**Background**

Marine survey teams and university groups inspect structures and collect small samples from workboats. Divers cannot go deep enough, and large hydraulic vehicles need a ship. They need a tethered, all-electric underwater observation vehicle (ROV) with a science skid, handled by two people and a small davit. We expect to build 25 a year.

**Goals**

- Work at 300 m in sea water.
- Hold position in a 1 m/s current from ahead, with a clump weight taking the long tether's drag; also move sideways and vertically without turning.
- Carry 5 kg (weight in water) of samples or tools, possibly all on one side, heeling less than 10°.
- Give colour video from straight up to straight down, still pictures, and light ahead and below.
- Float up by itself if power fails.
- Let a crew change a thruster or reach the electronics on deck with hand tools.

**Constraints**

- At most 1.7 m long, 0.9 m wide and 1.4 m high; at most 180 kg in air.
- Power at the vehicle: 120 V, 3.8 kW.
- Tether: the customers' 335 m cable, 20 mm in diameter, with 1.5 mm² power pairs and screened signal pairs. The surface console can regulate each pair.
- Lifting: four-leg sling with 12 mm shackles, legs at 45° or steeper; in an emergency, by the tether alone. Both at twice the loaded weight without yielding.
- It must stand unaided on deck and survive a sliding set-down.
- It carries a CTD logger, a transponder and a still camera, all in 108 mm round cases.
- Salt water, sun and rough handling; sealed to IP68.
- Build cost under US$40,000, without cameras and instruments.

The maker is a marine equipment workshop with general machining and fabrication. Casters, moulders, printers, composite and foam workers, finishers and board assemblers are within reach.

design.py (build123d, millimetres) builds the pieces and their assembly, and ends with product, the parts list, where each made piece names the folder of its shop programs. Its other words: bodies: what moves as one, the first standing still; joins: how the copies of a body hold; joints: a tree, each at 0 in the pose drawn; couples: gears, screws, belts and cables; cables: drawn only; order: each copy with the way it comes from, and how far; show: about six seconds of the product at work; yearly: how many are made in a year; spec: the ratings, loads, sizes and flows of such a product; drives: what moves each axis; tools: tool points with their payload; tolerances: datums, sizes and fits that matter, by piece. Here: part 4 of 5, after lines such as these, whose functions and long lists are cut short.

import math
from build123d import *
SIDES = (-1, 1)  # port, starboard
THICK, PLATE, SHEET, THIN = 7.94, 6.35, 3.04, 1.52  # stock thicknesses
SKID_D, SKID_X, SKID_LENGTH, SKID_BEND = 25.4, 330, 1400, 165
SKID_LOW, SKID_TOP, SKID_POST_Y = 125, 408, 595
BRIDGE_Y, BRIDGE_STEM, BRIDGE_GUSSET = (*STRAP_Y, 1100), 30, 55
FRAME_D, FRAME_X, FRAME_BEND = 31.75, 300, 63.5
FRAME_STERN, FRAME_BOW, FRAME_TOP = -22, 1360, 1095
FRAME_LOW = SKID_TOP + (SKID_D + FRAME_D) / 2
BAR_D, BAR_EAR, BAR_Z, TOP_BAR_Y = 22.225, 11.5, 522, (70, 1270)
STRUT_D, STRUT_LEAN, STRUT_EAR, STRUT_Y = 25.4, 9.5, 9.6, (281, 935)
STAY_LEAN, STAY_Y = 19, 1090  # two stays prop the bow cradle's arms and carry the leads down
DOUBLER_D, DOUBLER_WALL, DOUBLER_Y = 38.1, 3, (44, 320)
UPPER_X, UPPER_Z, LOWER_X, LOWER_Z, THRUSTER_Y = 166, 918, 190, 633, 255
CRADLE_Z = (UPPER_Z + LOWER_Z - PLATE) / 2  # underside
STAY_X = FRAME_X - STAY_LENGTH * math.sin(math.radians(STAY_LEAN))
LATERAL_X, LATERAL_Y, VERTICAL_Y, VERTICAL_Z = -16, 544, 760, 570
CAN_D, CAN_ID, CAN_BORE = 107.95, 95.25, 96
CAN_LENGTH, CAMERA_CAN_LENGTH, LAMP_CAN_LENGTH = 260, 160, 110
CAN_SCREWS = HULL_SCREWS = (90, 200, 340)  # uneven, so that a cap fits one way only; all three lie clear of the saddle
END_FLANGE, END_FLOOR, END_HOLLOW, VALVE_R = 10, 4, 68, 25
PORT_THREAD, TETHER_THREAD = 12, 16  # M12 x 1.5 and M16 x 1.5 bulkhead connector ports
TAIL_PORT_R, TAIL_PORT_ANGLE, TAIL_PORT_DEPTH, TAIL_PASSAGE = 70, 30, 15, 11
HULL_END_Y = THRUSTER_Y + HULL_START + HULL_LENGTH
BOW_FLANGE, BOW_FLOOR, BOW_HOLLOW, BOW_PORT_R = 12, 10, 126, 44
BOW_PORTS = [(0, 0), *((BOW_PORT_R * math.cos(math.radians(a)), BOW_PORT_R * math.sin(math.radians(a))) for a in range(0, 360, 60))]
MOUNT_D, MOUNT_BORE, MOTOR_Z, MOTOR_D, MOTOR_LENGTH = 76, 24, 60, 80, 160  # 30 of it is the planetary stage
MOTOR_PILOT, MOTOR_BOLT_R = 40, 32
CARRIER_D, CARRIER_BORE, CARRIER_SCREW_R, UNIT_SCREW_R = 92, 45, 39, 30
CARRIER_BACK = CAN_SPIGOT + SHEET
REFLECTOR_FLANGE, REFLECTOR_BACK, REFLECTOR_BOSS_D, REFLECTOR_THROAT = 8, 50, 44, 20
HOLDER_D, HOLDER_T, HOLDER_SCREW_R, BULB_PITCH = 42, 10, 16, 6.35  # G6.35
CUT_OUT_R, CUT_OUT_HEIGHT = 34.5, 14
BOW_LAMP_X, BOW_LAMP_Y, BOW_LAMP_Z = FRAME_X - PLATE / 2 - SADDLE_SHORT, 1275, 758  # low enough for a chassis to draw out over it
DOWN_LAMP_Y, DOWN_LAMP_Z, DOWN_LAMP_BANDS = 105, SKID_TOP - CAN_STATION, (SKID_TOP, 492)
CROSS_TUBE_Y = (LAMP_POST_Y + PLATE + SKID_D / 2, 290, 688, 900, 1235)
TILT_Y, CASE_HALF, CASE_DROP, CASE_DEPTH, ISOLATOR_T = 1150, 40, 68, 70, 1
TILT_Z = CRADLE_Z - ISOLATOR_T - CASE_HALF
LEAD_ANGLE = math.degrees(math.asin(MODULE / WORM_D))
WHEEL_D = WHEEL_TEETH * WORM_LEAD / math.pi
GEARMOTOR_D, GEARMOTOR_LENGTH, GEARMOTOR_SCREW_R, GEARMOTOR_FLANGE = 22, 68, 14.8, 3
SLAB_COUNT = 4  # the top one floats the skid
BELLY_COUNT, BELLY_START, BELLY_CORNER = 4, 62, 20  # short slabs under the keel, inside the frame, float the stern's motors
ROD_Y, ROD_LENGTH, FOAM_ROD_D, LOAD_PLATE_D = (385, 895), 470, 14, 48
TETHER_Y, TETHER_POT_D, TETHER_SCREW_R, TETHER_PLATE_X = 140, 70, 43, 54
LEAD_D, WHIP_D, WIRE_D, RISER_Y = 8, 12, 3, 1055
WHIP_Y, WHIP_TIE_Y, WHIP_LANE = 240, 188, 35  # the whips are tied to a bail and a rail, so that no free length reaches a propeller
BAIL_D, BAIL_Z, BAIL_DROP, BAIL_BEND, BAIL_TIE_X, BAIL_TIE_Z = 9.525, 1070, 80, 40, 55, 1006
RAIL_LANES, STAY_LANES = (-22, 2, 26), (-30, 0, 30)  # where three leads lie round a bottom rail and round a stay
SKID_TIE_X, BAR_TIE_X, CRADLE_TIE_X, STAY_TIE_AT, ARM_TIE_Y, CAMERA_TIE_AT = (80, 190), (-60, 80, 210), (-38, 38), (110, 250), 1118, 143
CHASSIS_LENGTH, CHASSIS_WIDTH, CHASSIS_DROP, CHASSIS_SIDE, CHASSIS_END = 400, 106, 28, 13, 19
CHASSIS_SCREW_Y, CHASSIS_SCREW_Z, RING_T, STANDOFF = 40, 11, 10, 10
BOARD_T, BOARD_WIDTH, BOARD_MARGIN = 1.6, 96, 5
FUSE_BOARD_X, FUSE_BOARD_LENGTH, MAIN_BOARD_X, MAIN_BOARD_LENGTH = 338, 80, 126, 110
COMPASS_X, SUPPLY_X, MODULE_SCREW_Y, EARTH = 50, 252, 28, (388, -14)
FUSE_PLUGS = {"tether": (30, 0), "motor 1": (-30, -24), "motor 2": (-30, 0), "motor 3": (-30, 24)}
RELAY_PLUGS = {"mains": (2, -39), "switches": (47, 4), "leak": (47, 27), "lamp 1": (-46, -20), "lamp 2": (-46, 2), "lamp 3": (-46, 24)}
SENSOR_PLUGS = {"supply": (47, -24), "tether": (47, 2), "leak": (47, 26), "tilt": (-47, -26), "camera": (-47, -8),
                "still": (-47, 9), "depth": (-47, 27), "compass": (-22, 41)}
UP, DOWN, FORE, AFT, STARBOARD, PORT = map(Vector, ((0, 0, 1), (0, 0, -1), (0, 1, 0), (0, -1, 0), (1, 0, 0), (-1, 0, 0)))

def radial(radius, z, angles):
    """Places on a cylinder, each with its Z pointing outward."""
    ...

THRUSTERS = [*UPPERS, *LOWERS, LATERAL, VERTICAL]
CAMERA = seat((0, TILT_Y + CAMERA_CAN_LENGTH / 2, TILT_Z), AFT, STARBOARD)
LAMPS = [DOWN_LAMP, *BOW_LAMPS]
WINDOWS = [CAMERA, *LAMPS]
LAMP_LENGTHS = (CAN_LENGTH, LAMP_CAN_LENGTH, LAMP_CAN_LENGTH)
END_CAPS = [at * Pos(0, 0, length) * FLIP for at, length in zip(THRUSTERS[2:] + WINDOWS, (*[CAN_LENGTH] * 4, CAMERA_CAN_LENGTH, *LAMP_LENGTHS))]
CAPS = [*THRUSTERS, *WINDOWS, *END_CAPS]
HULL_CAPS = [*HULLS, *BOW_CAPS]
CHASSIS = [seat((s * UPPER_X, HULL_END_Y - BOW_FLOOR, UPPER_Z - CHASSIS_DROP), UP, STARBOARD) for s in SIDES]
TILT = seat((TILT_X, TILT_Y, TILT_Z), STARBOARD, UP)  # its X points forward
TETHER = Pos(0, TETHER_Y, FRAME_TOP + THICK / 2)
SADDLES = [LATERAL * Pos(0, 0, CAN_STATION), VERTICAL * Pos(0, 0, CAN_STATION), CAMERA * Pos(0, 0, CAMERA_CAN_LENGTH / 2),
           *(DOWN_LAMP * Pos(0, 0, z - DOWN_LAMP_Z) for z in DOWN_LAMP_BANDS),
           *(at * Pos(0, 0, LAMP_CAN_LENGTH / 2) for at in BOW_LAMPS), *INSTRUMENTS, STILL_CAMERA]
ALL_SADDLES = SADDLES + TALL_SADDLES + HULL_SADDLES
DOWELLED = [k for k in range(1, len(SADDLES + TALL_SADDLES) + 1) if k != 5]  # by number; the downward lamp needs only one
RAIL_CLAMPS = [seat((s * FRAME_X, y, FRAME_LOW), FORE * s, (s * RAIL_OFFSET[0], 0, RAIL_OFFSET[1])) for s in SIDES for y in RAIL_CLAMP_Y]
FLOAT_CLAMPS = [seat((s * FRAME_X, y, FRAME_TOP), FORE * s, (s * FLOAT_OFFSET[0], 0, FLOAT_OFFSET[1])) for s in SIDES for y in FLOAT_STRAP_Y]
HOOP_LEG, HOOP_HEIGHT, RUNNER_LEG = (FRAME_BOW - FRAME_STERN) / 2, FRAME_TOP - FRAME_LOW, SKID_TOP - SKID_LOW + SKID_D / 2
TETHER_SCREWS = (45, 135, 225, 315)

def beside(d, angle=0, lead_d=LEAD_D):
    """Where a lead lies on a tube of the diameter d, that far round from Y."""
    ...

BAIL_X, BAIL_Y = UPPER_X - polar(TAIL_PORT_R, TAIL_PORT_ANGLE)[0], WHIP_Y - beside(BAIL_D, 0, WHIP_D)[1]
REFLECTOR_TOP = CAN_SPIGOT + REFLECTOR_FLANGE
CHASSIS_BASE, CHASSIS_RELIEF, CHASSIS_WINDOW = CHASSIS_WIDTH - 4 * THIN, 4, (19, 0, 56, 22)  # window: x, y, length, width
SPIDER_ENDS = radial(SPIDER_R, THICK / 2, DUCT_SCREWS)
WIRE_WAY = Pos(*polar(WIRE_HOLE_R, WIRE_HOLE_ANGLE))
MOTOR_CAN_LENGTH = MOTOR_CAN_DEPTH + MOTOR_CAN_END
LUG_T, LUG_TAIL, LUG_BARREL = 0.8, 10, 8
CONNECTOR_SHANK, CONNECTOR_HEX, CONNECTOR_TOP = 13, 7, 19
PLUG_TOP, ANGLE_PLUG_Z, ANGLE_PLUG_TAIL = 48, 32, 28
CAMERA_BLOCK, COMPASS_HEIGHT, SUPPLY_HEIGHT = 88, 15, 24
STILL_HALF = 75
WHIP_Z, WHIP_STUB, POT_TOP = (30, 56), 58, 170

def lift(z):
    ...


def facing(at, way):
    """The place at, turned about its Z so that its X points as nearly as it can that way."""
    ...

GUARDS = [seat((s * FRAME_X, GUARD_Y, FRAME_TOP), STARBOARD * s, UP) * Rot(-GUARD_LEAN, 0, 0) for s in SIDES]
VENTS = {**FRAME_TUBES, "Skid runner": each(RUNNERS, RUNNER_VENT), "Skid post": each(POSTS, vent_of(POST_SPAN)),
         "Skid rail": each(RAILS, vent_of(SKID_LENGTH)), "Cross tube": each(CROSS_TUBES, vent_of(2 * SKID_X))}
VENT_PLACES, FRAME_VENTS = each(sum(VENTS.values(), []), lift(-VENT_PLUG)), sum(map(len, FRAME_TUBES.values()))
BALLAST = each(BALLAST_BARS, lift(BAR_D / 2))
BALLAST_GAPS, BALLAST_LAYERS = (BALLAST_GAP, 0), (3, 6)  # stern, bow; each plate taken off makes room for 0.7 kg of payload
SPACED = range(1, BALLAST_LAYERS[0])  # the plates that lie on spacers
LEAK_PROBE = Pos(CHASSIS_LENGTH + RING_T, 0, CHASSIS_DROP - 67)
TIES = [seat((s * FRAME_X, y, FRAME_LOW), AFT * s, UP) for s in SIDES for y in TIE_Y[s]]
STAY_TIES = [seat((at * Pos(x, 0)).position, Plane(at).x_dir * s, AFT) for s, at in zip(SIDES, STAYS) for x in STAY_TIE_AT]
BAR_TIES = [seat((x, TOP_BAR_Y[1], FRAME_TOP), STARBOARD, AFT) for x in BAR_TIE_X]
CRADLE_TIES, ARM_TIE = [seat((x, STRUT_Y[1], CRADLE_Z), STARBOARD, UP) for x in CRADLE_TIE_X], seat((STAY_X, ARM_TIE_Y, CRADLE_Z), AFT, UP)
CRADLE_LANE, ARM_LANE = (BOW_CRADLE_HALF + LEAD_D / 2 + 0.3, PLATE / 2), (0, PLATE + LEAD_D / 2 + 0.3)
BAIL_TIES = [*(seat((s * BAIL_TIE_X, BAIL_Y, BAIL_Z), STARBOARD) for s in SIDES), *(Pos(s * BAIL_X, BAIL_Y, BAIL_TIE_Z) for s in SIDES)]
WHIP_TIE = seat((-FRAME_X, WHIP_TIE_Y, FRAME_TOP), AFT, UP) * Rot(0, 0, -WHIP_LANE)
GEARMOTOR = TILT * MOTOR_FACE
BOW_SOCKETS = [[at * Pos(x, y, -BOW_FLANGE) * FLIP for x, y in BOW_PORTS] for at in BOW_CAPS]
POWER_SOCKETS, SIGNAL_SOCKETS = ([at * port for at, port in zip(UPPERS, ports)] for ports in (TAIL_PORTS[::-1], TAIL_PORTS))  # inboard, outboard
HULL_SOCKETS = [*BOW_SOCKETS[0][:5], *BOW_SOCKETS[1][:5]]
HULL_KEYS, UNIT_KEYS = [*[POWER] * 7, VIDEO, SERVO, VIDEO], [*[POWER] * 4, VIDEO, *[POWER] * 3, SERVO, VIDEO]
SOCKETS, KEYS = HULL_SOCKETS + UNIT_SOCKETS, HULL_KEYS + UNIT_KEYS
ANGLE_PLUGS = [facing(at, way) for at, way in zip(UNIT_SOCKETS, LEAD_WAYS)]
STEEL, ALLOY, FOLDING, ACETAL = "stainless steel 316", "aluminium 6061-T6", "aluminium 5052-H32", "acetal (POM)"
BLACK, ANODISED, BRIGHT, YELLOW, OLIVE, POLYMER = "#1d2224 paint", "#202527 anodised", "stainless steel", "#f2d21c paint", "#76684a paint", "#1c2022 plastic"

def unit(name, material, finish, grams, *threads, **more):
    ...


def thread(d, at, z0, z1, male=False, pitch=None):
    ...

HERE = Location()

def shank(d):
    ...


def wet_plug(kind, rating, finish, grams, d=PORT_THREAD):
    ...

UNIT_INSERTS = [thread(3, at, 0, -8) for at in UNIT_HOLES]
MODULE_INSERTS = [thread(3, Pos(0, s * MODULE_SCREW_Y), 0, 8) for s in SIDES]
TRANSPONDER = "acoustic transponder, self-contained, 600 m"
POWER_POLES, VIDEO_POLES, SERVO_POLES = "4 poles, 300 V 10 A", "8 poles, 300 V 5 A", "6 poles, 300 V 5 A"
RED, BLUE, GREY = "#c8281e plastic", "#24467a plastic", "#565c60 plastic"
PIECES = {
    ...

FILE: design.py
    "Straight plug": wet_plug("straight", POWER_POLES, RED, 25),
    "Camera straight plug": wet_plug("straight", VIDEO_POLES, BLUE, 25),
    "Tilt straight plug": wet_plug("straight", SERVO_POLES, GREY, 25),
    "Angle plug": wet_plug("right-angle", POWER_POLES, POLYMER, 28),
    "Camera angle plug": wet_plug("right-angle", VIDEO_POLES, POLYMER, 28),
    "Tilt angle plug": wet_plug("right-angle", SERVO_POLES, POLYMER, 28),
    "Relief valve": unit("pressure relief valve 0.7 bar with vacuum test port, M12x1.5 with O-ring, 316", STEEL, BRIGHT, 32, shank(PORT_THREAD)),
    "Vacuum plug": unit("vacuum test plug M12x1.5 with O-ring, 316", STEEL, BRIGHT, 36, shank(PORT_THREAD)),
    "Depth sensor": unit("pressure sensor 0 to 50 bar, 5 V, M12x1.5 with O-ring", STEEL, BRIGHT, 50, shank(PORT_THREAD)),
    "Anode": unit("zinc button anode with M6 stud", "zinc", "zinc", 40, thread(6, HERE, 0, -7, True)),
    "Lamp glass": unit("toughened borosilicate sight glass DIN 7080 80 x 20, 40 bar, edge ground to h10", "glass", "clear", 224),
    "Bulb holder": unit("ceramic G6.35 holder, 250 V 10 A, 350 C, with glass-sleeved PTFE leads", "ceramic", "white plastic", 32),
    "Halogen bulb": unit("halogen capsule bulb G6.35 120 V 250 W", "glass", "clear", 6),
    "Thermal cut-out": unit("bimetal thermal cut-out 75 C, 250 V 10 A, with M4 stud", "brass C360", "zinc steel", 9, thread(4, HERE, 0, -6, True)),
    "Zoom camera": unit("colour zoom block camera 24 V 5 W", "aluminium 5052-H32", "dark grey paint", 260, *UNIT_INSERTS),
    "Compass": unit("fluxgate compass module 5 V", "ABS", "blue plastic", 45, *MODULE_INSERTS),
    "Power supply": unit("encapsulated power supply 120 V AC to 24 V 30 W", "PBT-GF30 V0", "black plastic", 170, *MODULE_INSERTS),
    "Desiccant bag": unit("silica gel sachet 30 g, self-adhesive", "fabric", "white plastic", 30),
    "Leak probe": unit("leak probe, self-adhesive", "ABS", "#c8281e plastic", 2),
    "Tether termination": unit("potted tether termination for 20 mm cable, with strain grip and two whips", STEEL, "#3a4144 paint", 1700),
    "CTD logger": unit("CTD logger, self-contained, 600 m", ACETAL, POLYMER, 950),
    "Transponder": unit(TRANSPONDER, ALLOY, ANODISED, 1500),
    "Transducer": unit(TRANSPONDER, "TPU", "#d8362e plastic", 150),
    "Still camera": unit("underwater still camera 24 V 4 W, 600 m", ALLOY, ANODISED, 1700, thread(PORT_THREAD, HERE, STILL_HALF, STILL_HALF - 16)),
}


def one(name, k=1):
    return f"{name}-{k}"


def run(name, count, k=1, after=0):
    """The k-th run of that many copies."""
    return [one(name, after + count * (k - 1) + i) for i in range(1, count + 1)]


def by_key(keys, *names):
    """The copy at each place, where the key picks the piece."""
    return [one(names[key], keys[:k].count(key)) for k, key in enumerate(keys, 1)]


def put(copies, way=None, travel=60, **more):
    return {"put": [copies] if isinstance(copies, str) else copies, **({"from": way, "travel": travel} if way else {}), **more}


def moved(copies, *path):
    return put(copies, path=list(path))


def group(name, *steps):
    return {"group": name, "steps": list(steps)}


def z_of(at):
    return Plane(at).z_dir


def x_of(at):
    return Plane(at).x_dir


def y_of(at):
    return Plane(at).y_dir


def propeller_of(k):
    return one("Left-hand propeller" if k % 2 else "Right-hand propeller", (k + 1) // 2)


def rotor_of(k):
    return [*(one(name, k) for name in ("Propeller shaft", "Locating bearing inner ring", "Floating bearing inner ring", "E-clip", "Hub washer", "Hub nut",
                                        "Coupling", "Thruster motor armature", "Drive pin", "Coupling pin")), propeller_of(k)]


def bearing(name, k):
    return [one(f"{name} inner ring", k), one(f"{name} outer ring", k)]


PORT_CAPS_AFTER, END_CAPS_AFTER = len(THRUSTERS), len(THRUSTERS) + len(WINDOWS)  # where they stand among CAPS
THRUSTER_NAMES = ["upper port thruster", "upper starboard thruster", "lower port thruster", "lower starboard thruster", "lateral thruster", "vertical thruster"]
SIX = range(1, len(THRUSTERS) + 1)
CONNECTORS = by_key(KEYS, "Bulkhead connector", "Camera connector", "Tilt connector")
UNIT_CONNECTORS = CONNECTORS[len(HULL_SOCKETS):]
HULL_PLUGS = by_key(HULL_KEYS, "Straight plug", "Camera straight plug", "Tilt straight plug")
UNIT_PLUGS = by_key(UNIT_KEYS, "Angle plug", "Camera angle plug", "Tilt angle plug")
CAMERA_BODY = [*map(one, ("Tilt shaft", "Worm wheel", "Clutch washer", "Clutch nut, thread lock", "Tilt potentiometer rotor", "Tilt bearing inner ring",
                          "Tilt hub", "Hub pin", "Port cap", "Camera window", "Window cushion", "Window O-ring", "Window back-up ring", "Window gasket", "Bezel",
                          "Carrier", "Zoom camera", "Camera can", "Camera cable tie")),
               "Stop pin-3", "Saddle-3", "Saddle dowel-3", "Band clamp-3", "Band liner-3", "End cap-5", "Relief valve-7", UNIT_PLUGS[4], UNIT_CONNECTORS[4],
               *run("Saddle insert", 2, 3), *run("Saddle screw", 2, 3), *run("Bezel screw", 4), *run("Carrier screw", 2), *run("Unit screw", 2),
               *(copy for k in (PORT_CAPS_AFTER + 1, END_CAPS_AFTER + 5) for copy in (one("Cap O-ring", k), *run("Cap screw, thread lock", 3, k)))]

# What each saddle carries, in the order of the bands
CLAMPED = ["Can-3", "Can-4", "Camera can-1", "Can-5", "Can-5", "Short can-1", "Short can-2", "CTD logger-1", "Transponder-1", "Still camera-1",
           "Hull tail-1", "Hull tail-2", "Can-1", "Can-2"]
SADDLE_COPIES = [*run("Saddle", len(SADDLES)), *run("Tall saddle", 4), *run("Hull saddle", 2)]
BAND_COPIES, LINER_COPIES = ([*run(f"Band {kind}", len(SADDLES)), *run(f"Tall band {kind}", 4), *run(f"Hull band {kind}", 2)] for kind in ("clamp", "liner"))
DOWELS = dict(zip(DOWELLED, run("Saddle dowel", len(DOWELLED))))

VENTED = [(one(name, k), at) for name, vents in VENTS.items() for k, at in enumerate(vents, 1)]
VENT_PLUGS = run("Frame vent plug", FRAME_VENTS) + run("Skid vent plug", len(VENTED) - FRAME_VENTS)

# All welds are TIG
WELDS = [("Frame hoop-1", "Frame hoop-2"), ("Frame hoop-3", "Frame hoop-4"), ("Deck post-1", "Deck bar-2"), ("Tether plate-1", "Tether bar-1"),
         ("Bail arm-1", "Tether plate-1"), ("Whip bail-1", "Bail arm-1"),
         ("Instrument lug-1", "Frame hoop-3"), ("Instrument lug-2", "Frame hoop-4"), ("Skid bracket-1", "Cross tube-1"), ("Skid hanger-1", "Cross tube-5"),
         *((name, "Thruster deck-1") for name in run("Deck bar", 2)), *((plug, tube) for plug, (tube, _) in zip(VENT_PLUGS, VENTED))]
for side in (1, 2):
    stern_hoop, bow_hoop = run("Frame hoop", 2, side)
    doubler, guard, stern_strut, bow_strut, leg, stay = (one(name, side) for name in ("Rail doubler", "Foam guard", "Stern strut", "Cradle strut", "Cradle leg", "Cradle stay"))
    WELDS += [(name, stern_hoop) for name in ("Frame bar-1", doubler, guard, leg, *run("Deck bar", 2))]
    WELDS += [(name, doubler) for name in ("Tether bar-1", stern_strut, one("Stern lifting eye", side))]
    WELDS += [(name, one("Bow doubler", side)) for name in (bow_hoop, bow_strut, one("Lifting eye", side))]
    WELDS += [(guard, bow_hoop), *zip(run("Float spacer", 2, side), (stern_hoop, bow_hoop))]
    WELDS += [(name, bow_hoop) for name in (*run("Frame bar", 3, after=1), stay, "Deck bar-2", one("Bow wing", side))]
    WELDS += [(stern_strut, "Stern cradle-1"), (leg, "Stern cradle-1"), (bow_strut, "Bow cradle-1"), (stay, "Bow cradle-1")]
    WELDS += [(one("Tether rib", side), name) for name in ("Tether bar-1", "Tether plate-1")]
    WELDS += [(one("Deck gusset", side), name) for name in ("Deck bar-2", "Deck post-1")]
    bridges, gussets = (run(name, len(BRIDGE_Y), side) for name in ("Tray bridge", "Bridge gusset"))
    WELDS += [*zip(gussets, bridges), *((name, one("Skid runner", side)) for name in (one("Skid post", side), *run("Runner cap", 2, side), *bridges, *gussets))]
    WELDS += [(name, one("Skid rail", side)) for name in (one("Skid runner", side), one("Skid post", side), *run("Cross tube", 5))]
    WELDS += [(one("Gusset", side), name) for name in ("Skid bracket-1", "Cross tube-1")]
    WELDS += [(wall, one("Tray floor", side)) for wall in run("Tray side", 2, side)]

PRESSED = [("Tilt bush-1", "Tilt case-1"), ("Tilt bearing inner ring-1", "Tilt shaft-1"), ("Shaft seal-7", "Tilt case-1"), ("Outer shaft seal-7", "Tilt case-1"),
           ("Stop pin-1", "Tilt case-1"), ("Stop pin-2", "Tilt case-1"), ("Stop pin-3", "Tilt hub-1"), ("Hub pin-1", "Tilt shaft-1"),
           ("Potentiometer pin-1", "Tilt cover-1"), *zip(run("Halogen bulb", 3), run("Bulb holder", 3)), *((name, "Worm-1") for name in run("Worm bearing inner ring", 2)),
           *((name, SADDLE_COPIES[k - 1]) for k, name in DOWELS.items()),
           *((name, one("Chassis", k)) for k in (1, 2) for name in run("Standoff", 8, k)),
           *((one(name, k), one("Thruster nose", k)) for k in SIX for name in ("Shaft seal", "Outer shaft seal")),
           *((one(name, k), one("Propeller shaft", k)) for k in SIX for name in ("Drive pin", "Coupling pin", "Locating bearing inner ring", "Floating bearing inner ring"))]

# The lower keel is only bolted, so that the rest lifts off the hulls in one block
FOAM_STACK, BELLY_STACK = ["Foam keel-2", "Foam base slab-1", *run("Foam slab", SLAB_COUNT)], ["Foam keel-1", *run("Foam belly slab", BELLY_COUNT)]
GLUED = [*zip(FOAM_STACK, FOAM_STACK[1:]), *zip(BELLY_STACK, BELLY_STACK[1:]), *((name, one("Float tube", k)) for k in (1, 2) for name in run("Float plug", 2, k)),
         *((one("Desiccant bag", k), one("Chassis", k)) for k in (1, 2)), *((one("Leak probe", k), one("Support ring", k)) for k in (1, 2))]


def hoop_at(at):
    """The quarter of the crash frame in which a place lies."""
    return one("Frame hoop", 1 + (at.position.Y > HOOP_LEG + FRAME_STERN) + 2 * (at.position.X > 0))


BANDED = [*zip(BAND_COPIES, SADDLE_COPIES), *zip(LINER_COPIES, CLAMPED + run("Hull tube", 2))]
# The webbing straps are threaded through cam buckles and drawn tight, not knotted
TIED = [(name, hoop_at(at)) for name, at in zip(run("Cable tie", len(TIES)), TIES)]
TIED += [*((name, "Frame bar-4") for name in run("Bar cable tie", len(BAR_TIES))), ("Camera cable tie-1", "Camera can-1"),
         *((name, "Bow cradle-1") for name in (*run("Cradle cable tie", len(CRADLE_TIES)), "Arm cable tie-1")),
         *((name, "Whip bail-1") for name in run("Bail cable tie", len(BAIL_TIES))), ("Whip cable tie-1", "Rail doubler-1")]
for k in range(1, 5):
    side = (k + 1) // 2
    TIED += [(one("Skid cable tie", k), one("Cross tube", 2 * side)), (one("Stay cable tie", k), one("Cradle stay", side))]
    TIED += [(one("Float strap", k), name) for name in (one("Frame hoop", k), one("Float tube", side))]
    TIED += [(one("Tray strap", k), name) for name in (one("Skid runner", side), *run("Tray side", 2, side))]
for k, at in enumerate(RAIL_CLAMPS, 1):
    BANDED += [(one("Rail clamp", k), name) for name in (hoop_at(at), one("Rail spacer", k), one("Skid rail", 1 + (at.position.X > 0)))]


def cap_screws(k):
    """The radial screws of the k-th small cap."""
    return [put(name, z_of(CAPS[k - 1] * at), 20) for name, at in zip(run("Cap screw, thread lock", 3, k), radial(0, 0, CAN_SCREWS))]


def hull_screws(k):
    names = run("Cap screw, thread lock", len(HULL_SCREWS), k, after=3 * len(CAPS))
    return [put(name, z_of(HULL_CAPS[k - 1] * at), 20) for name, at in zip(names, radial(0, 0, HULL_SCREWS))]


def end_cap_steps(k):
    z = z_of(END_CAPS[k - 1])
    return [group(f"end cap {k}", put(one("End cap", k)), put(one("Cap O-ring", END_CAPS_AFTER + k), z, 20), put([UNIT_CONNECTORS[k - 1], one("Relief valve", k + 2)], -z, 25)),
            put(f"@end cap {k}", -z, 40), *cap_screws(END_CAPS_AFTER + k)]


def drive_steps(k):
    z, x, y = (axis(THRUSTERS[k - 1]) for axis in (z_of, x_of, y_of))
    prop_pin, coupling_pin = one("Drive pin", k), one("Coupling pin", k)
    return [put(one("Thruster nose", k)), put(one("Cap O-ring", k), z, 20), put(one("Shaft seal", k), -z, 50), put(one("Seal backing ring", k), -z, 20), put(one("Outer shaft seal", k), -z, 20),
            group(f"shaft {k}", put(one("Propeller shaft", k)), put(bearing("Locating bearing", k), z, 30), put(one("Bearing spacer", k), -z, 160),
                  put(bearing("Floating bearing", k), -z, 120), put(one("E-clip", k), -x, 20), put(coupling_pin, x, 25)),
            put(f"@shaft {k}", z, 175), put(one("Oil plug", k), y, 20), put(one("Duct spider", k), -z, 70),
            put(run("Spider screw, thread lock", 3, k), -z, 70), put(prop_pin, x, 25), put(one("Duct", k), -z, 110),
            *(put(name, z_of(THRUSTERS[k - 1] * at), 30) for name, at in zip(run("Duct screw, thread lock", 3, k), SPIDER_ENDS)), put(propeller_of(k), -z, 70),
            put(one("Hub washer", k), -z, 30), put(one("Hub nut", k), -z, 30), put(one("Coupling", k), z, 20), put(one("Motor mount", k), z, 45),
            put([one("Thruster motor stator", k), one("Thruster motor armature", k)], z, 25), put(run("Motor stud, thread lock", 2, k), z, 215),
            put(one("Motor earth lug", k), z, 15), put(run("Motor nut", 2, k), z, 15)]


def thruster_group(k):
    return group(THRUSTER_NAMES[k - 1], *drive_steps(k), put(one("Can", k - 2), z_of(THRUSTERS[k - 1]), 235), *cap_screws(k), *end_cap_steps(k - 2))


def window_group(name, k, glass, can, *inside):
    z = z_of(WINDOWS[k - 1])
    return group(name, put(one("Port cap", k)), put(one("Cap O-ring", PORT_CAPS_AFTER + k), z, 20), put(one("Window cushion", k), -z, 25),
                 put(one("Window back-up ring", k), -z, 15), put(one("Window O-ring", k), -z, 15), put(glass, -z, 25), put(one("Window gasket", k), -z, 10),
                 put(one("Bezel", k), -z, 10), *([put("Shade-1", -z, 20)] if k == 2 else []),
                 put(run("Bezel screw", 4, k), -z, 70), *inside, put(can, z, 130), *cap_screws(PORT_CAPS_AFTER + k), *end_cap_steps(4 + k))


def lamp_group(name, k, can):
    z = z_of(LAMPS[k - 1])
    return window_group(name, k + 1, one("Lamp glass", k), can, put(one("Reflector", k), z, 35), put(one("Earth lug", k + 4), z, 30), put(run("Reflector screw", 2, k), z, 30),
                        put(one("Thermal cut-out", k), z, 30), group(f"bulb {k}", put(one("Bulb holder", k)), put(one("Halogen bulb", k), -z, 15)), put(f"@bulb {k}", z, 55),
                        put(run("Holder screw", 2, k), z, 20))


def hull_group(k):
    chassis_screws = run("Chassis screw", 4, k)
    modules = [put(["Compass-1", "Power supply-1"], UP, 30), put(run("Module screw", 4), DOWN, 15)] if k == 2 else []
    ports = [*CONNECTORS[5 * k - 5:5 * k], one("Relief valve", k), "Vacuum plug-1" if k == 1 else "Depth sensor-1"]
    return group(
        f"hull {k}", *drive_steps(k),
        group(f"tail {k}", put(one("Hull tail", k)), put(run("Hull O-ring", 2, k), FORE, 30), put([one(name, k) for name in ("Tether connector", "Signal connector", "Anode")], AFT, 100)),
        put(f"@tail {k}", FORE, 235), *cap_screws(k), put(one("Hull tube", k), FORE, 120), *hull_screws(k),
        group(f"electronics {k}", put(one("Hull bow cap", k)), put(run("Hull O-ring", 2, k + 2), AFT, 30), put(ports, FORE, 25),
              group(f"chassis {k}", put(one("Chassis", k)), put([*run("Standoff", 8, k), one("Earth stud", k)], DOWN, 15),
                    *(put(name, UP, 20) for name in run("Earth lug", 2, k)), put(one("Earth nut", k), UP, 20), put(one("Support ring", k), AFT, 15), moved(chassis_screws[2:], FORE * 11, UP * 30),
                    put(one("Leak probe", k), AFT, 10), *modules, put(one("Desiccant bag", k), DOWN, 15)),
              put(f"@chassis {k}", AFT, 35), moved(chassis_screws[:2], AFT * 32, UP * 30),
              put([one("Fuse board", k), "Relay board-1" if k == 1 else "Sensor board-1"], UP, 30), put(run("Board screw", 8, k), UP, 20)),
        put(f"@electronics {k}", FORE, 440), *hull_screws(k + 2))


def saddle_steps(k, *further):
    way = y_of(ALL_SADDLES[k - 1])
    return [group(f"saddle {k}", put(SADDLE_COPIES[k - 1]), put(run("Saddle insert", 2, k), -way, 15)), moved(f"@saddle {k}", way * 10, *further),
            put(run("Saddle screw", 2, k), -way, 22), *([put(DOWELS[k], way, 15)] if k in DOWELS else [])]


def band(*numbers):
    return put([copies[k - 1] for k in numbers for copies in (BAND_COPIES, LINER_COPIES)], in_place="opened")


def ballast_steps(k, bolt):
    z, plates = z_of(BALLAST[k - 1]), run("Ballast plate", BALLAST_LAYERS[k - 1], after=sum(BALLAST_LAYERS[:k - 1]))
    stack = [plates[0], *(copies for i in SPACED for copies in (run("Ballast spacer", 2, i), plates[i]))] if BALLAST_GAPS[k - 1] else plates
    return [*(put(copies, z, 15) for copies in stack), put(run("Ballast washer", 2, k), z, 15), put(run(bolt, 2), -z, 115), put(run("Ballast nut", 2, k), z, 45)]

TILT_UNIT = group(
    "tilt unit", put("Tilt case-1"), put("Tilt bush-1", PORT, 60), *(put(one(name, 7), STARBOARD, 25) for name in ("Shaft seal", "Seal backing ring", "Outer shaft seal")),
    put(run("Stop pin", 2), STARBOARD, 15), put("Relief valve-11", FORE, 20), put("Anode-5", DOWN, 15),
    group("worm", put("Worm-1"), put(bearing("Worm bearing", 1), FORE, 10), put(bearing("Worm bearing", 2), AFT, 20)), put("@worm", AFT, 75),
    group("clutch", put("Tilt shaft-1"), put("Worm wheel-1", PORT, 50), put("Clutch washer-1", PORT, 40), put("Clutch nut, thread lock-1", PORT, 40)),
    put("@clutch", PORT, 100, lead=round(math.pi * WHEEL_D / math.tan(math.radians(LEAD_ANGLE))), at=TILT.position),
    put(["Tilt gearmotor-1", "Tilt gearmotor output-1"], AFT, 20), put(run("Tilt screw, thread lock", 2), AFT, 80), put("Face O-ring-1", AFT, 80), put("Tilt motor can-1", AFT, 80),
    put(run("Motor can screw, thread lock", 4), AFT, 110), put(UNIT_CONNECTORS[8], AFT, 20),
    put(["Tilt potentiometer-1", "Tilt potentiometer rotor-1"], PORT, 30), put(bearing("Tilt bearing", 1), PORT, 15),
    group("cover", put("Tilt cover-1"), put("Cover O-ring-1", STARBOARD, 15), put("Potentiometer pin-1", STARBOARD, 15)),
    put("@cover", PORT, 30), put(run("Cover screw, thread lock", 4), PORT, 25),
    group("hub", put("Tilt hub-1"), put("Stop pin-3", PORT, 15), *saddle_steps(3)), put("@hub", STARBOARD, 30), put("Hub pin-1", UP, 50))

CAMERA_UNIT = window_group(
    "camera", 1, "Camera window-1", "Camera can-1", group("carrier", put("Carrier-1"), put("Zoom camera-1", AFT, 35), put(run("Unit screw", 2), FORE, 40)),
    put("@carrier", AFT, 40), put(run("Carrier screw", 2), AFT, 100))

PLUGGING = [put(plug, z_of(at), 10) for plug, (_, at) in zip(VENT_PLUGS, VENTED)]

BOW_HOOPS = [group(f"bow hoop {k}", put(one("Frame hoop", 2 * k)), put(one("Bow doubler", k), AFT, HOOP_LEG)) for k in (1, 2)]

FRAME = [put("Frame hoop-1"), put("Rail doubler-1", FORE, HOOP_LEG), BOW_HOOPS[0], put("@bow hoop 1", FORE),
         group("anchorage", put("Tether bar-1"), put("Tether plate-1", FORE, 20), put("Tether rib-1", PORT, 260), put("Tether rib-2", STARBOARD, 260),
               put("Bail arm-1", DOWN, 20), put("Whip bail-1", FORE, 20)), put("@anchorage", STARBOARD), put([*run("Frame bar", 4), *run("Deck bar", 2)], STARBOARD),
         group("doubled hoop", put("Frame hoop-3"), put("Rail doubler-2", FORE, HOOP_LEG)), put("@doubled hoop", STARBOARD), BOW_HOOPS[1], put("@bow hoop 2", STARBOARD),
         *(put([one("Stern strut", k), one("Cradle strut", k)], DOWN, 30) for k in (1, 2)),
         *(moved(one("Cradle leg", k), UP * 6, FORE * 40, UP * 10, STARBOARD * 150 * s) for k, s in enumerate(SIDES, 1)), put(run("Cradle stay", 2), UP, 30),
         put("Stern cradle-1", AFT, 150), put("Bow cradle-1", AFT, 260), put(["Thruster deck-1", "Deck post-1"], UP), put(run("Deck gusset", 2), UP),
         put([*run("Stern lifting eye", 2), *run("Lifting eye", 2)], UP), *(put(name, y_of(at), 20) for name, at in zip(run("Foam guard", 2), GUARDS)),
         put(run("Instrument lug", 2), PORT), put(run("Bow wing", 2), AFT, 30), *(put(name, y_of(at), 20) for name, at in zip(run("Float spacer", 4), FLOAT_CLAMPS)),
         *PLUGGING[:FRAME_VENTS]]

SKID = group(
    "skid", put("Cross tube-1"), put("Skid bracket-1", AFT), put(run("Gusset", 2), UP),
    *(step for k, way in ((1, PORT), (2, STARBOARD)) for step in (
        group(f"skid side {k}", put(one("Skid runner", k)), put(one("Skid post", k), UP), put(one("Skid rail", k), UP),
              *(put(run(name, len(BRIDGE_Y), k), DOWN, 20) for name in ("Tray bridge", "Bridge gusset"))), put(f"@skid side {k}", way),
        *([put(run("Cross tube", 4, after=1), STARBOARD)] if k == 1 else []))),
    put("Skid hanger-1", DOWN), put(run("Runner cap", 4), UP, 10), *PLUGGING[FRAME_VENTS:], *saddle_steps(4), *saddle_steps(5), *saddle_steps(10),
    lamp_group("down lamp", 1, "Can-5"), put("@down lamp", AFT, 120), band(4, 5),
    group("still camera", put("Still camera-1"), put(UNIT_CONNECTORS[9], AFT, 20)), put("@still camera", PORT), band(10),
    *(step for k in (1, 2) for step in (group(f"tray {k}", put(one("Tray floor", k)), put(run("Tray side", 2, k), UP, 120)), put(f"@tray {k}", DOWN, 120))),
    put(run("Tray strap", 4), in_place="wound"))

# For service an upper drive draws out aft, any other thruster is unclamped whole, and a chassis draws out forward over its lamp
ORDER = [
    *FRAME, *(step for k in (1, 2, 8, 11, 12, 13, 14, 15, 16) for step in saddle_steps(k)), *saddle_steps(9, UP * 20, STARBOARD * 200),
    *saddle_steps(6, STARBOARD * 10, FORE * 160), *saddle_steps(7, PORT * 10, FORE * 160),
    put(["Anode-3", "Anode-4"], DOWN, 20),
    thruster_group(5), moved("@lateral thruster", UP * 120), band(1),
    thruster_group(6), moved("@vertical thruster", FORE * 60, DOWN * 300), band(2),
    TILT_UNIT, put("Case isolator-1", DOWN, 10), put("@tilt unit", DOWN, 40), put(run("Case screw, thread lock", 4), UP, 25), CAMERA_UNIT, put("@camera", STARBOARD, 60), band(3),
    *(step for k in (1, 2) for step in (lamp_group(f"bow lamp {k}", k + 1, one("Short can", k)), moved(f"@bow lamp {k}", PORT * 20 * SIDES[k - 1], FORE * 220))), band(6, 7),
    *(step for k in (1, 2) for step in (hull_group(k), put(f"@hull {k}", UP, 400))), band(11, 12, 15, 16),
    *(put(name, UP, 250) for name in FOAM_STACK), put("Foam keel-1", DOWN, 40),
    group("belly", put(BELLY_STACK[1]), *(put(name, DOWN, 20) for name in BELLY_STACK[2:])), moved("@belly", DOWN * 45, PORT * 450),
    moved("Load plate-3", DOWN * 20), moved("Rod nut-3", DOWN * 20), put(run("Tie rod", 2), UP, ROD_LENGTH), put(["Rod nut-4", "Rod nut-5"], DOWN, 20),
    put(run("Load plate", 2), UP, 30), put(run("Rod nut", 2), UP, 30),
    *(step for k in (3, 4) for step in (thruster_group(k), moved("@" + THRUSTER_NAMES[k - 1], DOWN * 5, AFT * 112, DOWN * 15, PORT * 50 * SIDES[k - 3], DOWN * 400))), band(13, 14),
    put(["CTD logger-1"], UP, 15), put(["Transponder-1", "Transducer-1"], UP, 30), band(8, 9),
    put("Tether termination-1", UP, 110), put(run("Termination screw, thread lock", len(TETHER_SCREWS)), UP, 20),
    *(step for k in (1, 2) for step in (group(f"float {k}", put(one("Float tube", k)), put(one("Float plug", 2 * k - 1), AFT, 30), put(one("Float plug", 2 * k), FORE, 30)),
                                        put(f"@float {k}", (SIDES[k - 1], 0, -0.5)))),
    put(run("Float strap", 4), in_place="wound"),
    *ballast_steps(1, "Stern ballast bolt"), *ballast_steps(2, "Bow ballast bolt"),
    *(put(name, y_of(at), 20) for name, at in zip(run("Rail spacer", len(RAIL_CLAMPS)), RAIL_CLAMPS)),
    SKID, put("@skid", DOWN, 250), put(run("Rail clamp", len(RAIL_CLAMPS)), in_place="opened"),
    put(run("Tether plug", 2) + run("Signal plug", 2), AFT, 15), put(HULL_PLUGS, FORE, 15), *(put(name, z_of(at), 15) for name, at in zip(UNIT_PLUGS, ANGLE_PLUGS)),
    put([name for name in dict(TIED) if "able tie" in name], in_place="tied")]


def lead(d, *corners, finish="black rubber", body="frame"):
    """A cable along straight runs between the corners, with bends of a little over three diameters' radius."""
    points = [at.position if isinstance(at, Location) else Vector(at) for at in corners]
    ways = [(b - a).normalized() for a, b in zip(points, points[1:])]
    through = [[body, points[0], ways[0]]]
    for corner, before, after in zip(points[1:], ways, ways[1:]):
        back = 3.4 * d * math.tan(math.radians(before.get_angle(after) / 2))
        through += [[body, corner - before * back, before], [body, corner + after * back, after]] if back > 0.5 else []
    return {"d": d, "finish": finish, "through": [*through, [body, points[-1], ways[-1]]]}


def spot(at, *local):
    return (at * Pos(*local)).position


def lane(side, k, y):
    """A point of the k-th lane on that side's bottom rail, counted from inboard."""
    u, v = beside(FRAME_D, RAIL_LANES[k])
    return side * (FRAME_X + u), y, FRAME_LOW + v


def riser(side, k):
    """The corners of the k-th lane down that side's stay."""
    top = STAY_TIES[side + 1]
    first, last = (spot(top, *beside(STRUT_D, STAY_LANES[k]), side * z) for z in (-15, STAY_TIE_AT[1] - STAY_TIE_AT[0] + 15))
    return (first.X + side * 4, first.Y - 12, CRADLE_Z + 20), first, last


def bow_lead(hull, port, plug, *corners, y=RISER_Y):
    """From a hull's bow port forward to y, then by the corners to an angle plug."""
    start, tail = spot(BOW_SOCKETS[hull][port], 0, 0, PLUG_TOP), ANGLE_PLUGS[plug] * Pos(ANGLE_PLUG_TAIL, 0, ANGLE_PLUG_Z)
    return lead(LEAD_D, start, (start.X, y, start.Z), *corners, spot(tail, 38, 0, 0), tail)


def rail_lead(side, port, plug, k, end, *corners):
    """Down a stay and aft along the bottom rail to y = end, in the k-th lanes."""
    return bow_lead(side > 0, port, plug, *riser(side, k), lane(side, k, STAY_Y - 22), lane(side, k, end), *corners)


def whip(k, *corners):
    """From the termination in a loop by the corners, and down the bail's leg to a hull's tail."""
    plug = spot(POWER_SOCKETS[k], 0, 0, PLUG_TOP)
    return lead(WHIP_D, spot(TETHER, -WHIP_STUB, 0, WHIP_Z[1 - k]), *corners, (plug.X, WHIP_Y, plug.Z), plug)


def branch(k):
    """A whip's signal cores leave its power plug, and pass over the neck to their own."""
    root = facing(POWER_SOCKETS[k], Vector(SIDES[k] * math.tan(math.radians(TAIL_PORT_ANGLE)), 0, 1)) * lift(43)
    crest, plug = spot(root, 64, 0, 0), spot(SIGNAL_SOCKETS[k], 0, 0, PLUG_TOP)
    return lead(LEAD_D, spot(root, 9.5, 0, 0), crest, (plug.X, plug.Y - 28, crest.Z), plug + AFT * 28, plug)


def camera_lead():
    """From its tie on the starboard arm it loops round to the tilt axis, where it is free to twist."""
    start, tail = spot(BOW_SOCKETS[1][2], 0, 0, PLUG_TOP), ANGLE_PLUGS[4] * Pos(ANGLE_PLUG_TAIL, 0, ANGLE_PLUG_Z)
    z, x, y = CRADLE_Z + ARM_LANE[1], beside(CAN_D)[1], ARM_TIE_Y - 32
    fixed = lead(LEAD_D, start, (start.X, y, start.Z), (STAY_X, y, z), (STAY_X, TILT_Y, z), *((STAY_X + 62, TILT_Y, at) for at in (TILT_Z + 60, TILT_Z)), (STAY_X + 30, TILT_Y, TILT_Z))
    turning = lead(LEAD_D, (102, TILT_Y, TILT_Z), (80, TILT_Y, TILT_Z), (x, TILT_Y - 50, TILT_Z), (x, tail.position.Y, TILT_Z), tail, body="camera")
    return {**fixed, "through": fixed["through"] + turning["through"]}


# Each inner wire has a service loop, so that its cap or chassis can be drawn out before it is unplugged
def wire(at, *corners, d=WIRE_D, body="frame", finish="#c8281e plastic"):
    """Inside a housing, by corners in its own coordinates."""
    return lead(d, *(spot(at, *corner) for corner in corners), finish=finish, body=body)


def rise(x, plug, height):
    """Up from a plug of the board whose middle lies at x on the chassis."""
    return [(x + plug[0], plug[1], STANDOFF + BOARD_T), (x + plug[0], plug[1], height)]


def to_bow(port, height):
    y, z = BOW_PORTS[port][0], BOW_PORTS[port][1] + CHASSIS_DROP
    return [(56, y, height), (18, y, z), (CONNECTOR_SHANK - BOW_FLANGE - BOW_FLOOR, y, z)]


def to_tail(hull, strand, y, height):
    """Aft through the support ring, and into a port of the tail: the signals into their own, the rest side by side."""
    sockets, offset = (SIGNAL_SOCKETS, (0, 0)) if strand == "signals" else (POWER_SOCKETS, STRANDS[strand])
    x, across, z = spot(CHASSIS[hull].inverse() * sockets[hull], *offset, -CONNECTOR_SHANK)
    return [(CHASSIS_LENGTH + 25, y, height), (CHASSIS_LENGTH + 75, across, z), (x, across, z)]


def lamp_wires(at, length):
    """The live wire passes through the cut-out. All four bear 250 C."""
    end, holder, cut_out, x = length + CAP_WIRE, REFLECTOR_BACK + HOLDER_T, REFLECTOR_TOP + CUT_OUT_HEIGHT, BULB_PITCH / 2
    return [wire(at, (0, 3, end), (0, 3, holder + 34), (-x, CUT_OUT_R, holder + 8), (-x, CUT_OUT_R, cut_out), d=2.5, finish=HOT_WIRE),
            wire(at, (x, CUT_OUT_R, cut_out), (x, CUT_OUT_R, holder + 10), (x, 0, holder + 10), (x, 0, holder), d=2.5, finish=HOT_WIRE),
            wire(at, (-x, 0, end), (-x, 0, holder), d=2.5, finish=HOT_WIRE),
            wire(at, *((CARRIER_SCREW_R, -LUG_TAIL, REFLECTOR_TOP + z) for z in (LUG_BARREL, 30)), (3, -2, length - 14), (3, -2, end), d=2, finish=EARTH_WIRE)]


EARTH_WIRE, HOT_WIRE, BUNDLE_D = "green and yellow plastic", "white silicone", 6  # the bundle has six motor cores of 1 mm2
STRANDS = {"motors": (0, -2.3), "mains": (2, 2.6), "earth": (-2, 2.6)}  # in a tail's power port
SKID_LANE, BAR_LANE = beside(SKID_D)[1], beside(BAR_D)[1]
WHIP_ON_RAIL = spot(WHIP_TIE, *beside(DOUBLER_D, 0, WHIP_D))
MOTOR_BACK = MOTOR_Z + MOTOR_LENGTH
CAN_PLUG_Z = CAN_LENGTH + END_FLANGE + ANGLE_PLUG_Z
CAP_WIRE = END_FLANGE - CONNECTOR_SHANK  # where a can's wires start, from its end
UPPER_MOTOR_X = HULL_END_Y - BOW_FLOOR - THRUSTER_Y - MOTOR_BACK
PORT_CHASSIS, STARBOARD_CHASSIS = CHASSIS
PROBE_X, _, PROBE_Z = LEAK_PROBE.position
WIRE_X, WIRE_Y, _ = WIRE_WAY.position

# Electrics. The 5 kVA console holds the isolating transformer, the insulation monitor, the latching stop button, which opens
# the tether contactor and so cuts every rail, and six reversing speed controllers that fall to zero without a command.
# The volts are those at the vehicle: a power pair of the 335 m tether (1.5 mm2) has 7.8 ohm, and the console adds that drop
# for the current that it measures on each: 153 V for a motor's 4.2 A, and 136, 153 or 169 V for one, two or three lamps.
#   motor rails  6 x 0 to +-120 V DC, 4.2 A (8.4 A for 3 s, then folded back), a tether pair each: whip, tether connector,
#                fuse board (T5 A, DC), lead, the motor's thermal switch, motor
#                port hull: upper port, lower port, lateral; starboard hull: upper starboard, lower starboard, vertical
#   lamp rail    120 V AC, 6.3 A: port whip, tether connector, relay board (a relay and a T3.15 A fuse each), leads, cut-outs,
#                three 250 W lamps; the water cools them, and in air the cut-outs open. Lamps and motors use different poles
#   relay lines  3 x 24 V DC, 17 mA, from the console's lamp switches: port whip, signal connector, relay board
#   24 V rail    1.25 A, from the power supply (fused inside), which the starboard whip feeds with 120 V AC: sensor board (1.1 A fuse),
#                on which the zoom camera (0.2 A) and the still camera (0.2 A) have a resettable 0.3 A fuse each, and whose DRV8871
#                drives the tilt motor and limits it to 0.7 A; so no fault on a wet lead takes the rail down
#   5 V rail     0.5 A, from the sensor board's converter: controller, video driver, compass, depth sensor, leak probe, and through 330 ohm
#                the tilt potentiometer
#   earth        a green and yellow core in each whip, to the stud on each chassis and on to the upper motor's lug; a core of every
#                lead joins the shells of its two connectors, and goes on to the lug on each outside motor and each lamp's reflector
#   signals      RS-485, the port hull's leak probe and the video, each on a screened pair through a signal connector; the sensor
#                board drives the video balanced, and the console equalises it
CABLES = [
    whip(0, (-190, TETHER_Y, 1155), *((WHIP_ON_RAIL.X, y, WHIP_ON_RAIL.Z) for y in (TETHER_Y, WHIP_Y)), (-BAIL_X, WHIP_Y, 1040)),
    whip(1, (-172, TETHER_Y, 1129), *((x, WHIP_Y, BAIL_Z) for x in (-160, BAIL_X))),
    branch(0), branch(1),
    rail_lead(-1, 4, 0, 2, 715),  # lower port thruster
    rail_lead(-1, 0, 2, 1, 690),  # lateral thruster
    rail_lead(-1, 1, 5, 0, 330, *((x, CROSS_TUBE_Y[1], SKID_TOP + SKID_LANE) for x in (-250, 0)), (0, 262, DOWN_LAMP_Z + CAN_PLUG_Z)),  # downward lamp
    bow_lead(0, 3, 6, (-BOW_LAMP_X - 66, 1150, 880), y=1080),  # port lamp
    bow_lead(0, 2, 7, *((x, TOP_BAR_Y[1] - BAR_LANE, FRAME_TOP) for x in (-100, 262)), y=1075),  # starboard lamp
    rail_lead(1, 1, 1, 2, 710),  # lower starboard thruster
    rail_lead(1, 0, 3, 1, 985, (266, 965, 455), *((x, CROSS_TUBE_Y[3] + SKID_LANE, z) for x, z in ((250, SKID_TOP), (0, SKID_TOP), (0, VERTICAL_Z - CAN_PLUG_Z)))),  # vertical thruster
    bow_lead(1, 3, 8, (80, 1036, 890), *((x, STRUT_Y[1] + CRADLE_LANE[0], CRADLE_Z + CRADLE_LANE[1]) for x in (72, -68)), y=1066),  # tilt unit
    bow_lead(1, 4, 9, *riser(1, 0), (255, STAY_Y - 12, 470)),  # still camera
    camera_lead(),
    *(wire(at, (0, 0, CAN_LENGTH + CAP_WIRE), (0, 0, MOTOR_BACK), d=5) for at in THRUSTERS[2:]),
    wire(CAMERA, (0, 0, CAMERA_CAN_LENGTH + CAP_WIRE), (0, 0, CARRIER_BACK + CAMERA_BLOCK), d=4, body="camera"),
    *(cable for at, length in zip(LAMPS, LAMP_LENGTHS) for cable in lamp_wires(at, length)),
    *(wire(at, *((MOTOR_BOLT_R - LUG_TAIL, 0, MOTOR_BACK + z) for z in (LUG_BARREL, 17)), (4.2, 0, CAN_LENGTH - 12), (4.2, 0, CAN_LENGTH + CAP_WIRE), d=2, finish=EARTH_WIRE)
      for at in THRUSTERS[2:]),
    wire(GEARMOTOR, (1.5, -1.5, MOTOR_CAN_LENGTH - CONNECTOR_SHANK), (1.5, -1.5, GEARMOTOR_LENGTH), d=4),
    wire(GEARMOTOR, (-1.5, 1.5, MOTOR_CAN_LENGTH - CONNECTOR_SHANK), (-1.5, 1.5, 84), (WIRE_X, WIRE_Y, 71), (WIRE_X, WIRE_Y, -29), (-20, 19.5, -32), d=4),  # potentiometer
    *(cable for k, at in enumerate(CHASSIS) for cable in (
        wire(at, (EARTH[0], EARTH[1] - LUG_TAIL, THIN + LUG_BARREL), (EARTH[0], EARTH[1] - LUG_TAIL, 34), *to_tail(k, "earth", -24, 34), finish=EARTH_WIRE),
        wire(at, *((EARTH[0], EARTH[1] + LUG_TAIL, z) for z in (THIN + LUG_T + LUG_BARREL, 32)), (CHASSIS_LENGTH + 25, EARTH[1] + LUG_TAIL, 32),
             *((UPPER_MOTOR_X - x, LUG_TAIL - MOTOR_BOLT_R, CHASSIS_DROP) for x in (22, LUG_BARREL)), d=2, finish=EARTH_WIRE),
        wire(at, *rise(FUSE_BOARD_X, FUSE_PLUGS["tether"], 48), *to_tail(k, "motors", 0, 48), d=BUNDLE_D),
        wire(at, *rise(FUSE_BOARD_X, FUSE_PLUGS["motor 2"], 62), (CHASSIS_LENGTH + 30, 0, 62), (UPPER_MOTOR_X - 22, 0, CHASSIS_DROP), (UPPER_MOTOR_X, 0, CHASSIS_DROP), d=4),
        wire(at, *rise(FUSE_BOARD_X, FUSE_PLUGS["motor 1"], 56), *to_bow(0 if k else 4, 56), d=4),
        wire(at, *rise(FUSE_BOARD_X, FUSE_PLUGS["motor 3"], 62), *to_bow(k, 62), d=4))),
    wire(PORT_CHASSIS, *rise(MAIN_BOARD_X, RELAY_PLUGS["mains"], 70), *to_tail(0, "mains", 24, 70)),
    wire(PORT_CHASSIS, *rise(MAIN_BOARD_X, RELAY_PLUGS["switches"], 70), *to_tail(0, "signals", -12, 78)),
    *(wire(PORT_CHASSIS, *rise(MAIN_BOARD_X, RELAY_PLUGS[f"lamp {k}"], height), *to_bow(port, height)) for k, port, height in ((1, 3, 68), (2, 2, 72), (3, 1, 46))),
    wire(STARBOARD_CHASSIS, (SUPPLY_X + 26, -12, THIN + SUPPLY_HEIGHT), (SUPPLY_X + 26, -12, 70), *to_tail(1, "mains", -24, 70)),
    wire(STARBOARD_CHASSIS, *rise(MAIN_BOARD_X, SENSOR_PLUGS["tether"], 76), *to_tail(1, "signals", 12, 76)),
    wire(STARBOARD_CHASSIS, *rise(MAIN_BOARD_X, SENSOR_PLUGS["supply"], 44), (SUPPLY_X - 26, -14, 44), (SUPPLY_X - 26, -14, THIN + SUPPLY_HEIGHT)),
    *(wire(STARBOARD_CHASSIS, *rise(MAIN_BOARD_X, SENSOR_PLUGS[name], height), *to_bow(port, height))
      for name, port, height in (("tilt", 3, 68), ("camera", 2, 72), ("still", 4, 40))),
    wire(STARBOARD_CHASSIS, *rise(MAIN_BOARD_X, SENSOR_PLUGS["compass"], 36), (COMPASS_X, 12, 36), (COMPASS_X, 12, THIN + COMPASS_HEIGHT), d=2),
    wire(STARBOARD_CHASSIS, *rise(MAIN_BOARD_X, SENSOR_PLUGS["depth"], 30), (CHASSIS_WINDOW[0], 22, 30), (CHASSIS_WINDOW[0], *to_bow(6, 0)[-1][1:]), to_bow(6, 0)[-1], d=2),
    *(wire(at, *start, (PROBE_X + 16, 36, 42), (PROBE_X + 16, 0, PROBE_Z), (PROBE_X + 3, 0, PROBE_Z), d=2)
      for at, start in ((PORT_CHASSIS, rise(MAIN_BOARD_X, RELAY_PLUGS["leak"], 42)), (STARBOARD_CHASSIS, rise(MAIN_BOARD_X, SENSOR_PLUGS["leak"], 42))))]

product = {
    "name": "Tethered underwater observation ROV with science skid",
    "yearly": 25,
    "pieces": PIECES,
    "bodies": {"frame": [], **{name: rotor_of(k) for k, name in zip(SIX, THRUSTER_NAMES)}, "camera": CAMERA_BODY,
               "tilt worm": ["Worm-1", "Tilt gearmotor output-1", *run("Worm bearing inner ring", 2)]},
    "joins": [[*pair, kind] for kind, pairs in (("weld", WELDS), ("press", PRESSED), ("glue", GLUED), ("clamp", BANDED), ("tie", TIED)) for pair in pairs],
